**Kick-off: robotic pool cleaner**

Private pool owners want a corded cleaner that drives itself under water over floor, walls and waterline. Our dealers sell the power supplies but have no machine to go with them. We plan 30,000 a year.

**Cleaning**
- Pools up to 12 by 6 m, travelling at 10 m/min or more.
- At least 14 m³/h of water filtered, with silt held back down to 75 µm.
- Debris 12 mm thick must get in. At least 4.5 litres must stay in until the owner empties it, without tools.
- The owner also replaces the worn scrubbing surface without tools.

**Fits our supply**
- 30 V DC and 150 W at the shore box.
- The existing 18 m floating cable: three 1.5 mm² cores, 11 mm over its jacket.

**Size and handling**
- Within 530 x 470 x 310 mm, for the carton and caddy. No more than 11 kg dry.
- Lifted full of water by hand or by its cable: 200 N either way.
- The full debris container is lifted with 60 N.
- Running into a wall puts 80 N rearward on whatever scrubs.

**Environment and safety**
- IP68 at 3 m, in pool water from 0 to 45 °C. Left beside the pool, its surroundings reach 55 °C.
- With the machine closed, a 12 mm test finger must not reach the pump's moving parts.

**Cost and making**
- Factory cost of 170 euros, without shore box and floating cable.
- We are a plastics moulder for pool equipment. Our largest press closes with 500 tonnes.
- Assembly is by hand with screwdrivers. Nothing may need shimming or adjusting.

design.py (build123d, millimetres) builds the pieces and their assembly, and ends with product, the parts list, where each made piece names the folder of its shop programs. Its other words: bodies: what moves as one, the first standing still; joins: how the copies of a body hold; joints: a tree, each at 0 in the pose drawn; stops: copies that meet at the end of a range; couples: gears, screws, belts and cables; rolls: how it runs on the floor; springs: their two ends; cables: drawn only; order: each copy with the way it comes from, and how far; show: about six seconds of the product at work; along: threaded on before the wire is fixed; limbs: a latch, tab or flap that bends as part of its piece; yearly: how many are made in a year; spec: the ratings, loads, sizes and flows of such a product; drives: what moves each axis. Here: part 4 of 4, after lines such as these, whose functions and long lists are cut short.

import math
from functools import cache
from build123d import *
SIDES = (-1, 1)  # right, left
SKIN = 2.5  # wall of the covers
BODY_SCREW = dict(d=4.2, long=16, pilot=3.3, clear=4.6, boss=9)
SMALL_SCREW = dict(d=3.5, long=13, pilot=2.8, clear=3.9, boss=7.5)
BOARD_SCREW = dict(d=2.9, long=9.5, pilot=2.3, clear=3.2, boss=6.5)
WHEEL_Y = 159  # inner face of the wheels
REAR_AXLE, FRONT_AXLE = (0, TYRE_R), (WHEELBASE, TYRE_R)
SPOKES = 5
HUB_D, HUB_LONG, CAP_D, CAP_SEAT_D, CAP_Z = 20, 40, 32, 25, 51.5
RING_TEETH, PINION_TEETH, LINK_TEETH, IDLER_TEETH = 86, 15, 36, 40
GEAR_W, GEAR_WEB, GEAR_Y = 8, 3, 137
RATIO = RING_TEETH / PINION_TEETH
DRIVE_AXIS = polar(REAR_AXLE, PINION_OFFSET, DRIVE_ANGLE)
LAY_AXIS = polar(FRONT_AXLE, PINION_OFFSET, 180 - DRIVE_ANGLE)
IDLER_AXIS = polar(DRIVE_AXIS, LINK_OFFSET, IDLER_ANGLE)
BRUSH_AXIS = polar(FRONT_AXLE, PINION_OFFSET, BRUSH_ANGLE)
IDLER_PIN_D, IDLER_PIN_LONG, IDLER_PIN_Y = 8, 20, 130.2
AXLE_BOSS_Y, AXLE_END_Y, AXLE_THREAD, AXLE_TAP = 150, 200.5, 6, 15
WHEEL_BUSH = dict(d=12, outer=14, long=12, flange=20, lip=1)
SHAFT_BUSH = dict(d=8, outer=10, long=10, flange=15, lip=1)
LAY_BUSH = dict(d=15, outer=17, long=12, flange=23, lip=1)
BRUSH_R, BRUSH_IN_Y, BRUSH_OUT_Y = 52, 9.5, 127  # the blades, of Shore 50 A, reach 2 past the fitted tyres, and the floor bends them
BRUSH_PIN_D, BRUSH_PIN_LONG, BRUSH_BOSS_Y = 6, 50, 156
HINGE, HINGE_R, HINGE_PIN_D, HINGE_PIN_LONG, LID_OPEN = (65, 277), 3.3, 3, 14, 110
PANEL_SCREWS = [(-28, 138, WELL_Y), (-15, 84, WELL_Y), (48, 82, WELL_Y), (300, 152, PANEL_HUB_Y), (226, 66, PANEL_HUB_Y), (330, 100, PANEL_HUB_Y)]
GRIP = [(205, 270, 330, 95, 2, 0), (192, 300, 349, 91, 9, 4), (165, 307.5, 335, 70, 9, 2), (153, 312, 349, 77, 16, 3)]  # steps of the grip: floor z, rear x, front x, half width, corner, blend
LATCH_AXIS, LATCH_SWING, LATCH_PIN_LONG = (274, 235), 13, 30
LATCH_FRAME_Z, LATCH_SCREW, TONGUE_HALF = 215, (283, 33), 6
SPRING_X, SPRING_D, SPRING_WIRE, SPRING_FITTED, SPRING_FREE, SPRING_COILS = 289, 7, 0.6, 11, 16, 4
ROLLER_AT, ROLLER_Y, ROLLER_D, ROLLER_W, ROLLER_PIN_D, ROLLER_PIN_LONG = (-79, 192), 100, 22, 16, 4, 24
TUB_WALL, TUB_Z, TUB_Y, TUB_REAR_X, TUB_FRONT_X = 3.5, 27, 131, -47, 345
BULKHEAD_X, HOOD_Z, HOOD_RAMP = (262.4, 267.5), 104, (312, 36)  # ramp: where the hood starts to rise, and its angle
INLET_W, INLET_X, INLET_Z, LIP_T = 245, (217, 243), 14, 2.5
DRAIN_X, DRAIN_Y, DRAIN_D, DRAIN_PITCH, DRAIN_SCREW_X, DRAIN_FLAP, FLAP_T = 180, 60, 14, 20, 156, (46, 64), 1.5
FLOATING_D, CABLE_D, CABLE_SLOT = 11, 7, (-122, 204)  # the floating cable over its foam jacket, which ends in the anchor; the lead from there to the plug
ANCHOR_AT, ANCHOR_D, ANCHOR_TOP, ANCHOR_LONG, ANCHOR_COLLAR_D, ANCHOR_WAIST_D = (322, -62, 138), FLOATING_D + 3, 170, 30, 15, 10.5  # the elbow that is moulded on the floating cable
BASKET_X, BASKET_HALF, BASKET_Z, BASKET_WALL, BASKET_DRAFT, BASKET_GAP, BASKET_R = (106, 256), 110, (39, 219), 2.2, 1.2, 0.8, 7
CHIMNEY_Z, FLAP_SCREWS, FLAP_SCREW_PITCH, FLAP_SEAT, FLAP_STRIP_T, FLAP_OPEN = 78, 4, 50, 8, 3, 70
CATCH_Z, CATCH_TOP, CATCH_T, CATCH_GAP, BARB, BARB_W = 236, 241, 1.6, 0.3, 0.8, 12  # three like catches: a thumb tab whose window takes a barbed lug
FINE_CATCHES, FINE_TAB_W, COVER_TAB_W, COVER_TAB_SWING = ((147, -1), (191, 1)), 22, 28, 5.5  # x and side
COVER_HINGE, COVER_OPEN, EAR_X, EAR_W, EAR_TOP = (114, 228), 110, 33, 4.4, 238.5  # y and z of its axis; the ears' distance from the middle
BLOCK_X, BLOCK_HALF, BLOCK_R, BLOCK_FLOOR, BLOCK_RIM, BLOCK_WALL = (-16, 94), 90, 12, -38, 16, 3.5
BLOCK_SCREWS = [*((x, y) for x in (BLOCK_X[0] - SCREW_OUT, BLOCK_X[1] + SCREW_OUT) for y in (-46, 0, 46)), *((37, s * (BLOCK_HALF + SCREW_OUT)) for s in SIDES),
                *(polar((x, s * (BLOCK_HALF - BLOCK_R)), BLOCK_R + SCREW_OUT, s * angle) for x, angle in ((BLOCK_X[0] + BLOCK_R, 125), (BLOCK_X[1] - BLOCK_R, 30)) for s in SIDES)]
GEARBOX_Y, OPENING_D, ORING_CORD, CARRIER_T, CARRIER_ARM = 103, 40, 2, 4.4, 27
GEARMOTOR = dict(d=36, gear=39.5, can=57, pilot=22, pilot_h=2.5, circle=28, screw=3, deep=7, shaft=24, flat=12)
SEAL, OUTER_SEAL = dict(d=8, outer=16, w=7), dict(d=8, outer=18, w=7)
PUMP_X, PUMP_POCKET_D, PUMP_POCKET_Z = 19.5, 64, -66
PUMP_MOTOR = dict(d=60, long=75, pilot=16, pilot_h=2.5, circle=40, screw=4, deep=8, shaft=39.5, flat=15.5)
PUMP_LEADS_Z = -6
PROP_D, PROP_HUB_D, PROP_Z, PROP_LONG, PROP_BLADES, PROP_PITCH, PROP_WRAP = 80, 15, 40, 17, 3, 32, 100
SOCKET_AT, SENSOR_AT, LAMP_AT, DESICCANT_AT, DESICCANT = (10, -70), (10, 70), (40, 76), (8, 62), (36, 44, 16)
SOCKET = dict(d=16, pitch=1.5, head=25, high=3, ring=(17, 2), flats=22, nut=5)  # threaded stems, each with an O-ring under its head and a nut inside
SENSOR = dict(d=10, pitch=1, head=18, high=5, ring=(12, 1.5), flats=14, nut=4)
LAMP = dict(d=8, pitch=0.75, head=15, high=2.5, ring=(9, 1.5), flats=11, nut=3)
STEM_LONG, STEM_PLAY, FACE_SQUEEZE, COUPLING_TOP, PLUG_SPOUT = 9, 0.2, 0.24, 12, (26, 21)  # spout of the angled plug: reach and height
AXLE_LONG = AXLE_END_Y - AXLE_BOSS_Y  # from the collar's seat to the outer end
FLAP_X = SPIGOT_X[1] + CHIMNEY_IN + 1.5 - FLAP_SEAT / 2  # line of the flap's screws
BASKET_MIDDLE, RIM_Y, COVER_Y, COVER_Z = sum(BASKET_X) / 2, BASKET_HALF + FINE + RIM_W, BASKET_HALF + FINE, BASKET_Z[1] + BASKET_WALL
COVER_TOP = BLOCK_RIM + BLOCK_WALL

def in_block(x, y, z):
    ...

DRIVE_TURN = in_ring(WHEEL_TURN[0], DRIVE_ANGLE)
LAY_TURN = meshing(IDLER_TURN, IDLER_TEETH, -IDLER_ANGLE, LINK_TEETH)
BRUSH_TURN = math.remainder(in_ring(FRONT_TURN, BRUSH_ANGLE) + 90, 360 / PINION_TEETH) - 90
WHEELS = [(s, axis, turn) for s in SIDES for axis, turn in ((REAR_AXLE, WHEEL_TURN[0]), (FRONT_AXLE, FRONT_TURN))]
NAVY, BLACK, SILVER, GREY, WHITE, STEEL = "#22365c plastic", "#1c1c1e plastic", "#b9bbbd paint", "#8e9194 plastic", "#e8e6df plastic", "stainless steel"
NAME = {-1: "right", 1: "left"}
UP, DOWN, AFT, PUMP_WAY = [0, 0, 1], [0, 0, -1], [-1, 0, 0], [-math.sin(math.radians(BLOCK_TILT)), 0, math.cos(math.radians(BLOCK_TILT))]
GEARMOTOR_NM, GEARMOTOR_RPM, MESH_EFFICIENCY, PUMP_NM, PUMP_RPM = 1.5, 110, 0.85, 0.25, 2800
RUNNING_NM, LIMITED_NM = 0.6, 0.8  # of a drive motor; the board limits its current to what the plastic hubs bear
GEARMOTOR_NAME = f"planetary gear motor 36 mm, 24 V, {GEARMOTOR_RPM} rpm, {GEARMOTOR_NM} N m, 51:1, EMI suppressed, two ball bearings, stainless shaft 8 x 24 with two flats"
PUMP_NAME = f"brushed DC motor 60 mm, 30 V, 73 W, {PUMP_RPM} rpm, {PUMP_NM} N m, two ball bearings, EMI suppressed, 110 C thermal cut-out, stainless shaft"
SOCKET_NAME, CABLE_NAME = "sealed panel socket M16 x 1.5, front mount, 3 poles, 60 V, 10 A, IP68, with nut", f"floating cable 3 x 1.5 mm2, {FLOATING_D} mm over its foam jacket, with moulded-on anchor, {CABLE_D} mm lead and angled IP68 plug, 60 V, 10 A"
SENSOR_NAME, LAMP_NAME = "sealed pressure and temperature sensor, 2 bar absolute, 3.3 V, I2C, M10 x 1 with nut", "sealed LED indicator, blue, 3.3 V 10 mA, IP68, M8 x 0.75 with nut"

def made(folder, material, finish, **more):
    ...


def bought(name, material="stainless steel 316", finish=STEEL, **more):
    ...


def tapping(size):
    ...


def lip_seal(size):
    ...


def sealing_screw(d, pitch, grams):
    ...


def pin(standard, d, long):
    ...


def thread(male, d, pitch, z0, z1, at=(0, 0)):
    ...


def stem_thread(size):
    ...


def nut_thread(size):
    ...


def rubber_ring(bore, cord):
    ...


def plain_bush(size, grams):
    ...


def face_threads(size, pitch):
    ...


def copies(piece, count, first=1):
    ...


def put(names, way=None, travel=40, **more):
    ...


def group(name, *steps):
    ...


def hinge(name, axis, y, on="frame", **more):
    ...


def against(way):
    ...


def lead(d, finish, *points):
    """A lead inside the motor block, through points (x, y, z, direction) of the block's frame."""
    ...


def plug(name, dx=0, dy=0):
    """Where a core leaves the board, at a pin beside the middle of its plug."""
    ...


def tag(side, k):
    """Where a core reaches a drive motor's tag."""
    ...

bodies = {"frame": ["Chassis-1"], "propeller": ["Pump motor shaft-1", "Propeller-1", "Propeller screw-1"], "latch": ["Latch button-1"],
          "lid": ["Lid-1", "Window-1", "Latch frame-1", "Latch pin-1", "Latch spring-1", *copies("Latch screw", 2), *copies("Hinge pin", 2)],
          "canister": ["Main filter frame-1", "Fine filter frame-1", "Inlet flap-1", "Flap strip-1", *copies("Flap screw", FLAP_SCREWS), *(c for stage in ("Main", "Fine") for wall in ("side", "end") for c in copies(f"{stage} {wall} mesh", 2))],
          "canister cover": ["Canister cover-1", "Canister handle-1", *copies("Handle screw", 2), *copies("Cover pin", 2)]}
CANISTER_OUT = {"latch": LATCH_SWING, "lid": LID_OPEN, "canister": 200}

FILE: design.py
joints = [{"name": "propeller", "type": "hinge", "on": "frame", "moves": "propeller", "at": in_block(PUMP_X, 0, PROP_Z), "axis": PUMP_WAY},
          hinge("lid", HINGE, 0) | {"axis": [0, -1, 0], "range": [0, LID_OPEN], "after": {"latch": LATCH_SWING}, "holds_by": ["Latch button-1", "Nose-1"]},
          hinge("latch", LATCH_AXIS, 0, "lid", range=[0, LATCH_SWING]),
          {"name": "canister", "type": "slide", "on": "frame", "moves": "canister", "at": [BASKET_MIDDLE, 0, BASKET_Z[0]], "axis": UP, "range": [0, CANISTER_OUT["canister"]], "after": {"latch": LATCH_SWING, "lid": LID_OPEN}, "comes_out": True, "holds_by": "hand"},  # the hand lifts it; in the water the shut lid's ribs hold it down
          {"name": "canister cover", "type": "hinge", "on": "canister", "moves": "canister cover", "at": [BASKET_MIDDLE, *COVER_HINGE], "axis": AFT, "range": [0, COVER_OPEN],
           "after": CANISTER_OUT | {"cover latch": COVER_TAB_SWING}, "holds_by": ["Canister cover-1", "Main filter frame-1"]}]
deck_floats = [*copies("Side float", 2), "Centre float-1"]
# Glue is solvent cement on the painted trims, methacrylate on lens and window, and their own backing on inlet gasket and desiccant.
joins = [["Nose lens-1", "Nose-1", "glue"], ["Window-1", "Lid-1", "glue"], ["Right trim-1", "Rear cover-1", "glue"], ["Left trim-1", "Rear cover-1", "glue"],
         ["Front float-1", "Chassis-1", "press"], *([c, "Deck-1", "press"] for c in deck_floats), ["Scraper-1", "Chassis-1", "press"], ["Latch pin-1", "Latch frame-1", "press"],
         ["Brush pin-1", "Brush support-1", "press"], ["Inlet gasket-1", "Chassis-1", "glue"], ["Desiccant-1", "Block housing-1", "glue"],
         ["Fine filter frame-1", "Main filter frame-1", "snap"], *([c, "Canister cover-1", "press"] for c in copies("Cover pin", 2)),
         ["Inner pump seal-1", "Block cover-1", "press"], ["Outer pump seal-1", "Block cover-1", "press"],
         *([c, f"{stage} filter frame-1", "overmould"] for stage in ("Main", "Fine") for wall in ("side", "end") for c in copies(f"{stage} {wall} mesh", 2))]
couples, drives, motor_steps, brush_steps, drive_steps, wheel_steps = [], [], [], [], [], []
for n, s in enumerate(SIDES, 1):
    side, out, inward, panel = NAME[s], [0, s, 0], [0, -s, 0], f"{NAME[s].title()} side panel-1"
    rear, front, brush_pinion = 2 * n - 1, 2 * n, 4 + n
    for k, where, axis in ((rear, "rear", REAR_AXLE), (front, "front", FRONT_AXLE)):
        name, cap, bushes, trims = f"{side} {where} wheel", f"{where.title()} hub cap-{n}", copies("Wheel bush", 2, 2 * k - 1), copies("Spoke trim", SPOKES, SPOKES * (k - 1) + 1)
        bodies[name] = [f"Wheel-{k}", f"Tyre-{k}", cap, *bushes, *trims]
        joints.append(hinge(name, axis, s * (WHEEL_Y + HUB_LONG / 2)))
        joins += [[c, f"Wheel-{k}", how] for how, held in (("press", [f"Tyre-{k}", *bushes]), ("snap", [cap]), ("glue", trims)) for c in held] + [[f"Axle-{k}", "Chassis-1", "press"]]
        wheel_steps += [group(name, put(f"Wheel-{k}"), put(bushes[0], inward), put(bushes[1], out), put(trims, out), put(f"Tyre-{k}", out, 60)), put("@" + name, out, 70),
                        put(f"Axle washer-{k}", out), put(f"Axle screw-{k}", out), put(cap, out)]
    for k, where, axis in ((rear, "drive", DRIVE_AXIS), (front, "lay", LAY_AXIS)):
        bodies[f"{side} {where} shaft"] = [f"Link gear-{k}", f"Pinion shaft-{k}", f"Pinion-{k}", f"Pinion clip-{k}", *[f"Drive motor shaft-{n}"] * (where == "drive")]
        joints.append(hinge(f"{side} {where} shaft", axis, s * GEAR_Y))
        joins += [[f"Link gear-{k}", f"Pinion shaft-{k}", "press"], [f"Pinion bush-{k}", panel, "press"]]  # the motor's shaft and the pinion only slide on their flats
        drive_steps += [group(f"{side} {where} shaft", put(f"Link gear-{k}"), put(f"Pinion shaft-{k}", out, 50)), put(f"@{side} {where} shaft", out, 50)]
    bodies[f"{side} idler"], bodies[f"{side} tail roller"] = [f"Idler gear-{n}"], [f"Tail roller-{n}"]
    bodies[f"{side} brush"] = [f"Brush-{n}", f"Brush core-{n}", f"Brush plug-{n}", f"Brush shaft-{n}", f"Pinion-{brush_pinion}", f"Pinion clip-{brush_pinion}"]
    joints += [hinge(f"{side} idler", IDLER_AXIS, s * (GEAR_Y + GEAR_W / 2)), hinge(f"{side} brush", BRUSH_AXIS, s * BRUSH_OUT_Y), hinge(f"{side} tail roller", ROLLER_AT, s * ROLLER_Y)]
    joins += [[f"{piece}-{n}", f"Brush core-{n}", "press"] for piece in ("Brush", "Brush plug", "Brush shaft")]
    joins += [*([f"{piece}-{n}", "Chassis-1", "press"] for piece in ("Brush bush", "Lay bush", "Idler pin")), [f"Drive shaft seal-{n}", f"Motor carrier-{n}", "press"],
              [f"Roller pin-{n}", f"Roller bracket-{n}", "press"], [f"Hinge pin-{n}", "Lid-1", "press"]]
    train = [(f"{side} rear wheel", f"Wheel-{rear}", 1), (f"{side} drive shaft", f"Pinion-{rear}", RATIO), (f"{side} drive shaft", f"Link gear-{rear}", 1), (f"{side} idler", f"Idler gear-{n}", -LINK_TEETH / IDLER_TEETH),
             (f"{side} lay shaft", f"Link gear-{front}", -IDLER_TEETH / LINK_TEETH), (f"{side} lay shaft", f"Pinion-{front}", 1), (f"{side} front wheel", f"Wheel-{front}", 1 / RATIO), (f"{side} brush", f"Pinion-{brush_pinion}", RATIO)]
    couples += [{"follows": b[0], "drive": a[0], "ratio": b[2], "between": [b[1], a[1]]} for a, b in zip(train, train[1:]) if a[0] != b[0]]
    rated, peak = (round(nm * RATIO * MESH_EFFICIENCY, 1) for nm in (RUNNING_NM, LIMITED_NM))
    drives.append({"joint": f"{side} rear wheel", "by": [f"Drive motor-{n}", f"Drive motor shaft-{n}"], "rated": rated, "peak": peak, "speed": round(6 * GEARMOTOR_RPM / RATIO)})
    motor_steps += [group(f"{side} motor", put(f"Motor carrier-{n}"), put(f"Drive shaft seal-{n}", out), put([f"Drive motor-{n}", f"Drive motor shaft-{n}"], inward), put(copies("Gearbox screw", 2, rear), out), put(f"Carrier O-ring-{n}", inward, 120)),
                    put(f"@{side} motor", out, 120), put(copies("Carrier screw", 2, rear), out)]
    brush_steps += [group(f"{side} brush", put(f"Brush core-{n}"), put(f"Brush plug-{n}", inward), put(f"Brush-{n}", out, 130)), put(f"@{side} brush", out)]
    drive_steps += [put(f"Idler gear-{n}", out), put(f"Brush shaft-{n}", out, 70), group(f"{side} panel", put(panel), put(copies("Pinion bush", 2, rear), inward)), put(f"@{side} panel", out, 90),
                    put(copies("Panel screw", len(PANEL_SCREWS), len(PANEL_SCREWS) * (n - 1) + 1), out),
                    put([f"Pinion-{k}" for k in (rear, front, brush_pinion)], out),
                    *(put(f"Pinion clip-{k}", [-math.cos(math.radians(turn)), 0, -math.sin(math.radians(turn))], 12) for k, turn in ((rear, DRIVE_TURN), (front, LAY_TURN), (brush_pinion, BRUSH_TURN)))]
drives.append({"joint": "propeller", "by": ["Pump motor-1", "Pump motor shaft-1"], "rated": PUMP_NM, "peak": 1.2 * PUMP_NM, "speed": 6 * PUMP_RPM})


def each_side(step):
    return [part for n, s in enumerate(SIDES, 1) for part in step(n, [0, s, 0])]


def sealed_in(stem, name, way):
    return [group(name.lower(), put(stem), put(f"{name} O-ring-1", against(way))), put(f"@{name.lower()}", way), put(f"{name} nut-1", against(way), 70)]


order = [
    group("block cover", put("Block cover-1"), put("Inner pump seal-1", PUMP_WAY), put("Outer pump seal-1", PUMP_WAY), put(["Pump motor-1", "Pump motor shaft-1"], against(PUMP_WAY), 60), put(copies("Pump screw", 4), PUMP_WAY),
          *sealed_in("Cable socket-1", "Socket", PUMP_WAY), *sealed_in("Pressure sensor-1", "Sensor", PUMP_WAY)),
    group("motor block", put("Block housing-1"), *sealed_in("Canister lamp-1", "Lamp", against(PUMP_WAY)), put(["Desiccant-1", "Control board-1"], PUMP_WAY, 70), put(copies("Board screw", 4), PUMP_WAY, 70), *motor_steps,
          put("Housing gasket-1", PUMP_WAY), put("@block cover", PUMP_WAY, 100), put(copies("Block screw", len(BLOCK_SCREWS)), PUMP_WAY),
          put("Propeller-1", PUMP_WAY), put("Propeller screw-1", PUMP_WAY), put("Flow guide-1", PUMP_WAY), put(copies("Guide screw", 4), PUMP_WAY, 110)),
    put("Chassis-1"), put(["Scraper-1", *copies("Drain flap", 2)], DOWN), put(copies("Drain washer", 4), DOWN), put(copies("Drain screw", 4), DOWN), put("Front float-1", UP, 130), put("Inlet gasket-1", UP, 220),
    put("@motor block", UP, 220), *each_side(lambda n, out: [put(copies("Mount screw", 2, 2 * n - 1), out), put([*copies("Axle", 2, 2 * n - 1), f"Brush bush-{n}", f"Lay bush-{n}", f"Idler pin-{n}"], out)]),
    put("Cable plug-1", path=[[10 * v for v in PUMP_WAY], [0, 0, 120]]), put("Cable anchor-1", UP, 110), put("Cable clamp-1", UP, 110), put(copies("Clamp screw", 2), UP, 110),
    group("deck", put("Deck-1"), put(deck_floats, UP)), put("@deck", UP, 80), *each_side(lambda n, out: [put(copies("Deck screw", 2, 2 * n - 1), out)]),
    put("Tail panel-1", AFT), put(copies("Roller bracket", 2), AFT), put(copies("Tail screw", 4), AFT), put(copies("Tail roller", 2), AFT), *each_side(lambda n, out: [put(f"Roller pin-{n}", out, 60)]),
    group("fine filter", put([*copies("Fine side mesh", 2), *copies("Fine end mesh", 2)]), put("Fine filter frame-1", DOWN, 200)),
    group("canister cover", put("Canister cover-1"), put("Canister handle-1", UP), put(copies("Handle screw", 2), DOWN)),
    group("canister", put([*copies("Main side mesh", 2), *copies("Main end mesh", 2)]), put("Main filter frame-1", DOWN, 200), put("Inlet flap-1", UP, 160), put("Flap strip-1", UP, 160), put(copies("Flap screw", FLAP_SCREWS), UP, 160),
          put("@canister cover", UP), put("Cover pin-1", AFT, 30), put("Cover pin-2", against(AFT), 30), put("@fine filter", DOWN, 200)),
    put("@canister", UP, 220),
    group("nose", put("Nose-1"), put("Nose lens-1", UP)), put("@nose", UP, 110),
    group("latch", put("Latch frame-1"), put("Latch spring-1", UP), put("Latch button-1", UP), put("Latch pin-1", [0, 1, 0])),
    group("lid", put("Lid-1"), put("Window-1", UP), put("@latch", DOWN), put(copies("Latch screw", 2), DOWN)),
    put("@lid", UP, 100, aside={c: [2.3, 0, 0] for c in ("Nose-1", "Nose lens-1")}), put(copies("Nose screw", 4), UP, 110),  # the nose is slid back to its stops, and its tongue into the latch
    *each_side(lambda n, out: [put(f"Nose lug screw-{n}", out), put(f"Hinge pin-{n}", against(out), 16)]),
    group("rear cover", put("Rear cover-1"), put(["Right trim-1", "Left trim-1"], UP)), put("@rear cover", UP, 60), put(copies("Cover screw", 4), DOWN, 30),
    group("brushes", put("Brush support-1"), put("Brush pin-1", [0, 1, 0]), *brush_steps), put("@brushes", DOWN, 140), put("Support screw-1", DOWN, 120), put("Support screw-2", UP, 120),
    *drive_steps, *wheel_steps]

# Electrics. One rail: 30 V DC, 5 A, from the control box ashore through the 18 m floating cable and its swivel. The box trips on overload.
# Control box, swivel, caddy and the floating cable outside its bend sleeve are not part of this design
# The box's button cuts this rail, and so all three motors. The third core carries the commands. The board makes 3.3 V, 0.1 A, for its logic.
#   floating cable, 3 x 1.5 mm2    anchor in its clamp - slot in the bulkhead - under the deck - plug and socket on the block - J1 (10 A), a MOSFET against reversed poles
#   pump motor, 30 V, 3.2 A, cut off at 3.6 A and by its own thermal cut-out    J2 (10 A), low-side MOSFET with shunt, 2 x 0.75 mm2
#   drive motors, 24 V by PWM, 0.6 A, limited to 0.77 A    J3 and J4 (3 A), one DRV8870 bridge each, 2 x 0.35 mm2; they and the logic lie behind a 2 A fuse
#   pressure sensor, 3.3 V, I2C    J5, four cores;  canister lamp, 3.3 V, 10 mA    J6, two cores;  gyroscope and accelerometer on the board, whose thermometer stops the motors at 85 C
spout, forward = in_block(SOCKET_AT[0] + PLUG_SPOUT[0], SOCKET_AT[1], COVER_TOP + PLUG_SPOUT[1]), [PUMP_WAY[2], 0, -PUMP_WAY[0]]
over = BLOCK_RIM - 6
cables = [
    {"d": CABLE_D, "finish": "grey rubber", "through": [["frame", at, way] for at, way in (
        ([ANCHOR_AT[0], ANCHOR_AT[1] - ANCHOR_LONG, ANCHOR_AT[2]], [0, -1, 0]), ([307.5, -117, 159], [-0.56, -0.1, 0.82]), ([283.5, -121.5, 194.5], [-0.57, -0.05, 0.82]), ([BULKHEAD_X[1] - 2, *CABLE_SLOT], AFT), ([180, -123, 198], [-1, 0, -0.12]),
        ([75, -121, 185], [-1, 0.1, -0.05]), ([27, -92, 179], [-0.65, 0.7, -0.3]), (spout, against(forward)))]},
    lead(2.5, "grey rubber", plug("sensor"), (40, -62, over - 3, (0.5, 1, 0.2)), (55, 0, over + 2, (0, 1, 0)), (38, 44, -4, (-1, 0.6, -0.4)), (2, 48, -13, (-1, 0.5, 0)), (-2, 66, -13, (0.7, 0.5, 0)), (*SENSOR_AT, COVER_TOP - STEM_LONG, UP))]
# The leads to the cover lie in loops, so that they can be plugged in with the cover raised by 100
for k, colour in ((1, "red rubber"), (0, "black rubber"), (-1, "white rubber")):
    cables.append(lead(2.4, colour, plug("supply", 0, 4 * k), (2, -75, -7 - 2.6 * k, (0.7, -0.8, 0.1)), (26, -83, -7 - 2.6 * k, (1, 0, 0)), (44, -65, -7 - 2.6 * k, (0, 1, 0)), (26, -47, -7 - 2.6 * k, (-1, 0, 0)),
                       (10 + k, -58, -6 - 2.6 * k, (0, -1, 0.2)), (SOCKET_AT[0], SOCKET_AT[1] - 2.4 * k, COVER_TOP - STEM_LONG, UP)))
for k, (s, colour) in enumerate(zip(SIDES, ("red rubber", "black rubber"))):
    cables += [lead(2.2, colour, plug("pump", 2 * s), (-3 + s, -44, -4 + s, (-1, -0.6, 0.5)), (-11, -66, 3 + 1.2 * s, (0, -1, 0.1)), (10, -86, 4 + 1.2 * s, (1, 0, 0)), (36, -72, 3 + 1.2 * s, (0.3, 1, 0)), (30 + s, -50, 2 + s, (-0.8, 1, -0.3)),
                    (PUMP_X + 2 * s, -PUMP_MOTOR["d"] / 2 - 1.5, PUMP_LEADS_Z, (0, 1, 0))),
               lead(1.5, colour, plug("right", 0, 1.25 * s), (50 + s, -45, over - 1, (0.3, 1, 0)), (64 + 6 * s, -12, over, (0.3, 1, -0.2)), tag(-1, k)),
               lead(1.5, colour, plug("left", 0, 1.25 * s), (54 + s, -30, over + 3, (0.6, 1, 0)), (66 + 6 * s, -6, over + 2, (0.4, 1, -0.3)), tag(1, k)),
               lead(1.2, colour, plug("lamp", s), (34 + s, -64, over + 1, (0.6, 1, 0.1)), (62 + s, 0, over + 4, (0, 1, 0)), (44 + s, 60, 0, (-0.2, 0.7, -0.6)), (LAMP_AT[0] + s, LAMP_AT[1], BLOCK_FLOOR - BLOCK_WALL + STEM_LONG, DOWN))]

product = {
    "name": "Robotic pool cleaner, corded, four-wheel drive, works under water",
    "yearly": 30000,
    "pieces": {
        "Chassis": made("chassis", "ASA", NAVY), "Right side panel": made("side_panel_right", "ASA", NAVY), "Left side panel": made("side_panel_left", "ASA", NAVY),
        "Nose": made("nose", "ASA", NAVY), "Nose lens": made("nose_lens", "PC", WHITE), "Rear cover": made("rear_cover", "ASA", NAVY), "Tail panel": made("tail_panel", "ASA", NAVY),
        "Right trim": made("trim_right", "ABS", SILVER), "Left trim": made("trim_left", "ABS", SILVER), "Lid": made("lid", "ASA", NAVY), "Window": made("window", "PC", "#6a6c70 clear plastic"),
        "Latch button": made("latch", "ABS", SILVER), "Latch frame": made("latch_frame", "acetal (POM)", BLACK), "Latch spring": made("latch_spring", "stainless steel 304", STEEL),
        "Roller bracket": made("roller_bracket", "ASA", BLACK), "Tail roller": made("tail_roller", "acetal (POM)", BLACK),
        "Front float": made("front_float", "foam", "white foam"), "Side float": made("side_float", "foam", "black foam"), "Centre float": made("centre_float", "foam", "black foam"), "Deck": made("deck", "ASA", NAVY),
        "Cable clamp": made("cable_clamp", "PBT-GF30", BLACK), "Scraper": made("scraper", "rubber EPDM", "grey rubber"), "Drain flap": made("drain_flap", "rubber EPDM", "black rubber"),
        "Wheel": made("wheel", "ASA", BLACK), "Tyre": made("tyre", "TPU", "#262628 rubber"), "Spoke trim": made("spoke_trim", "ABS", "#939290 paint"),
        "Rear hub cap": made("rear_hub_cap", "ASA", BLACK), "Front hub cap": made("front_hub_cap", "ASA", BLACK),
        "Axle": made("axle", "stainless steel 316", STEEL, threads=[thread(False, AXLE_THREAD, 1, AXLE_LONG, AXLE_LONG - AXLE_TAP)]),
        "Link gear": made("link_gear", "acetal (POM)", WHITE), "Idler gear": made("idler_gear", "acetal (POM)", WHITE), "Pinion": made("pinion", "acetal (POM)", WHITE),
        "Pinion shaft": made("pinion_shaft", "stainless steel 316", STEEL), "Brush shaft": made("brush_shaft", "stainless steel 316", STEEL),
        "Brush": made("brush", "TPE", "#a4a7aa rubber"), "Brush core": made("brush_core", "PP", GREY), "Brush plug": made("brush_plug", "acetal (POM)", GREY), "Brush support": made("brush_support", "acetal (POM)", NAVY),
        "Block housing": made("block_housing", "PBT-GF30", BLACK), "Block cover": made("block_cover", "PBT-GF30", BLACK), "Motor carrier": made("motor_carrier", "PBT-GF30", BLACK),
        "Propeller": made("propeller", "PA6-GF30", BLACK), "Flow guide": made("flow_guide", "PP", BLACK), "Control board": made("control_board", "FR4", "green"),
        "Main filter frame": made("main_filter", "PP", GREY), "Fine filter frame": made("fine_filter", "PP", GREY), "Canister cover": made("canister_cover", "PP", "#b4b7ba clear plastic"), "Canister handle": made("canister_handle", "PP", GREY),
        "Main side mesh": made("side_mesh", "fabric", "white fabric"), "Main end mesh": made("end_mesh", "fabric", "white fabric"),  # woven polyester, 150 um
        "Fine side mesh": made("side_mesh", "fabric", "light grey fabric"), "Fine end mesh": made("end_mesh", "fabric", "light grey fabric"),  # woven polyester, 60 um
        "Inlet flap": made("inlet_flap", "rubber EPDM", "black rubber"), "Flap strip": made("flap_strip", "PP", GREY), "Inlet gasket": made("inlet_gasket", "foam", "black foam"),
        "Drive motor": bought(GEARMOTOR_NAME, "steel and zinc", "grey zinc steel", grams=397, threads=face_threads(GEARMOTOR, 0.5)), "Drive motor shaft": bought(GEARMOTOR_NAME, grams=13),
        "Pump motor": bought(PUMP_NAME, "steel", "black paint", grams=1020, threads=face_threads(PUMP_MOTOR, 0.7)),
        "Pump motor shaft": bought(PUMP_NAME, grams=20, threads=[thread(False, PUMP_MOTOR["screw"], 0.7, PUMP_MOTOR["shaft"], PUMP_MOTOR["shaft"] - 12)]),
        "Drive shaft seal": lip_seal(SEAL), "Inner pump seal": lip_seal(SEAL), "Outer pump seal": lip_seal(OUTER_SEAL),
        "Carrier O-ring": rubber_ring(OPENING_D, ORING_CORD), "Socket O-ring": rubber_ring(*SOCKET["ring"]), "Sensor O-ring": rubber_ring(*SENSOR["ring"]), "Lamp O-ring": rubber_ring(*LAMP["ring"]),
        "Housing gasket": bought("O-ring 185 x 3, NBR", "rubber NBR", "black rubber", grams=5),
        "Cable anchor": bought(CABLE_NAME, "TPU", "grey rubber", grams=9), "Cable plug": bought(CABLE_NAME, "PA6", BLACK, grams=14, threads=[thread(False, SOCKET["d"], 1, SOCKET["high"] + 1, COUPLING_TOP)]),
        "Cable socket": bought(SOCKET_NAME, "PA6", BLACK, grams=9, threads=[stem_thread(SOCKET), thread(True, SOCKET["d"], 1, SOCKET["high"], COUPLING_TOP)]), "Socket nut": bought(SOCKET_NAME, "PA6", BLACK, grams=1.5, threads=[nut_thread(SOCKET)]),
        "Pressure sensor": bought(SENSOR_NAME, grams=12, threads=[stem_thread(SENSOR)]), "Sensor nut": bought(SENSOR_NAME, grams=3, threads=[nut_thread(SENSOR)]),
        "Canister lamp": bought(LAMP_NAME, "PC", "clear", grams=2, threads=[stem_thread(LAMP)]), "Lamp nut": bought(LAMP_NAME, "PA6", BLACK, grams=0.3, threads=[nut_thread(LAMP)]),
        "Desiccant": bought("self-adhesive silica gel sachet, 20 g", "fabric", "#d2b088 paper", grams=20),
        "Wheel bush": plain_bush(WHEEL_BUSH, 1), "Brush bush": plain_bush(SHAFT_BUSH, 0.6), "Pinion bush": plain_bush(SHAFT_BUSH, 0.6), "Lay bush": plain_bush(LAY_BUSH, 1.2), "Idler pin": bought(f"ISO2338 {IDLER_PIN_D}x{IDLER_PIN_LONG}"),
        "Axle washer": bought("large washer ISO7093 M6, 18 x 1.6, A4", grams=2.8), "Drain washer": bought("large washer ISO7093 M3, 9 x 0.8, A4", grams=0.35), "Pinion clip": bought("DIN6799 5"),
        "Axle screw": bought("ISO7045 M6x12"), "Propeller screw": bought("ISO7045 M4x10"),  # set with thread locker
        "Gearbox screw": sealing_screw(GEARMOTOR["screw"], 0.5, 0.8), "Pump screw": sealing_screw(PUMP_MOTOR["screw"], 0.7, 1.7),
        "Hinge pin": pin("ISO 8745", HINGE_PIN_D, HINGE_PIN_LONG), "Cover pin": pin("ISO 8745", HINGE_PIN_D, HINGE_PIN_LONG), "Latch pin": pin("ISO 8745", HINGE_PIN_D, LATCH_PIN_LONG),  # grooved over half their length
        "Roller pin": pin("ISO 8745", ROLLER_PIN_D, ROLLER_PIN_LONG), "Brush pin": pin("ISO 8742", BRUSH_PIN_D, BRUSH_PIN_LONG),
        **{f"{use} screw": tapping(BODY_SCREW) for use in ("Panel", "Nose", "Tail", "Support", "Block", "Clamp", "Handle")},
        **{f"{use} screw": tapping(SMALL_SCREW) for use in ("Cover", "Deck", "Nose lug", "Latch", "Carrier", "Mount", "Guide", "Flap")},
        **{f"{use} screw": tapping(BOARD_SCREW) for use in ("Board", "Drain")}},
    "bodies": bodies, "joins": joins, "joints": joints, "couples": couples, "drives": drives, "order": order, "cables": cables,
    "stops": [{"joint": "canister", "at": 0, "between": ["Fine filter frame-1", "Deck-1"]}, *({"joint": "canister cover", "at": at, "between": ["Canister cover-1", "Main filter frame-1"]} for at in (0, COVER_OPEN)),
              {"joint": "lid", "at": 0, "between": ["Lid-1", "Chassis-1"]}, {"joint": "lid", "at": LID_OPEN, "between": ["Lid-1", "Deck-1"]},
              {"joint": "latch", "at": 0, "between": ["Latch button-1", "Latch frame-1"]}, {"joint": "latch", "at": LATCH_SWING, "between": ["Latch button-1", "Latch frame-1"]}],
    "springs": [{"copy": "Latch spring-1", "from": ["lid", [SPRING_X, 0, LATCH_FRAME_Z + SKIN]], "to": ["latch", [SPRING_X, 0, LATCH_FRAME_Z + SKIN + SPRING_FITTED]]}],
    "limbs": [{"name": "inlet flap", "of": "Inlet flap-1", "box": [[-40, -100, -1], [-FLAP_SEAT / 2 - 2, 100, FLAP_T + 1]], "at": [FLAP_X - FLAP_SEAT / 2 - 2, 0, CHIMNEY_Z + FLAP_T / 2], "axis": [0, 1, 0], "range": [0, FLAP_OPEN]},
              {"name": "cover latch", "of": "Main filter frame-1", "box": [[BASKET_MIDDLE - COVER_TAB_W / 2 - 1, -RIM_Y, COVER_Z + 0.5], [BASKET_MIDDLE + COVER_TAB_W / 2 + 1, -COVER_Y, CATCH_TOP + 1]],
               "at": [BASKET_MIDDLE, -COVER_Y - CATCH_GAP - CATCH_T / 2, COVER_Z + 0.5], "axis": [1, 0, 0], "range": [0, COVER_TAB_SWING]},
              *({"name": f"{NAME[s]} drain flap", "of": f"Drain flap-{n}", "box": [[7, -DRAIN_FLAP[1], -1], [DRAIN_FLAP[0], DRAIN_FLAP[1], FLAP_T + 1]], "at": [DRAIN_SCREW_X + 7, s * DRAIN_Y, TUB_Z - FLAP_T / 2], "axis": [0, 1, 0], "range": [0, 30]} for n, s in enumerate(SIDES, 1))],
    "rolls": {"along": [1, 0, 0], "wheels": [[f"{NAME[s]} {'front' if axis[0] else 'rear'} wheel", f"Tyre-{k}"] for k, (s, axis, _) in enumerate(WHEELS, 1)]},
    "show": [{"move": {"roll": 400, "propeller": 2160, "inlet flap": FLAP_OPEN}, "seconds": 2.5, "steady": True}, {"move": {"roll": 0, "propeller": 3600}, "seconds": 1.5, "steady": True},
             {"move": {"inlet flap": 0, "latch": LATCH_SWING}, "seconds": 0.3}, {"move": {"lid": LID_OPEN}, "seconds": 1}, {"move": {"canister": CANISTER_OUT["canister"]}, "seconds": 0.8},
             {"move": {"cover latch": COVER_TAB_SWING}, "seconds": 0.2}, {"move": {"canister cover": COVER_OPEN}, "seconds": 0.7}],
    "spec": {"size": [480, 430, 280], "grams": 10000, "volts": 30, "watts": 150, "ip": 68, "depth_m": 3, "use": "wet, outdoor, pool water", "celsius": [0, 45], "ambient": 55,
             "loads": [{"on": "Nose-1", "newtons": 200, "way": [1, 0, 0], "at": [GRIP[-1][2] + 2, 0, 165]}, {"on": "Cable clamp-1", "newtons": 200, "way": UP},  # lifted by the grip, or by the cable
                       {"on": "Canister handle-1", "newtons": 60, "way": UP}, {"on": "Brush support-1", "newtons": 80, "way": AFT, "at": [BRUSH_AXIS[0], 0, BRUSH_AXIS[1]]}],
             "flows": [{"of": "water", "bar": 0.03, "in": [sum(INLET_X) / 2, 0, INLET_Z + 5], "out": out, "open": {"inlet flap": FLAP_OPEN}, "bore": bore}
                       for out, bore in (([BASKET_X[0] + 40, 0, 120], 12), (in_block(PUMP_X + 15, 0, 80), 5))]}}  # with debris into the canister, and strained through the pump's guard
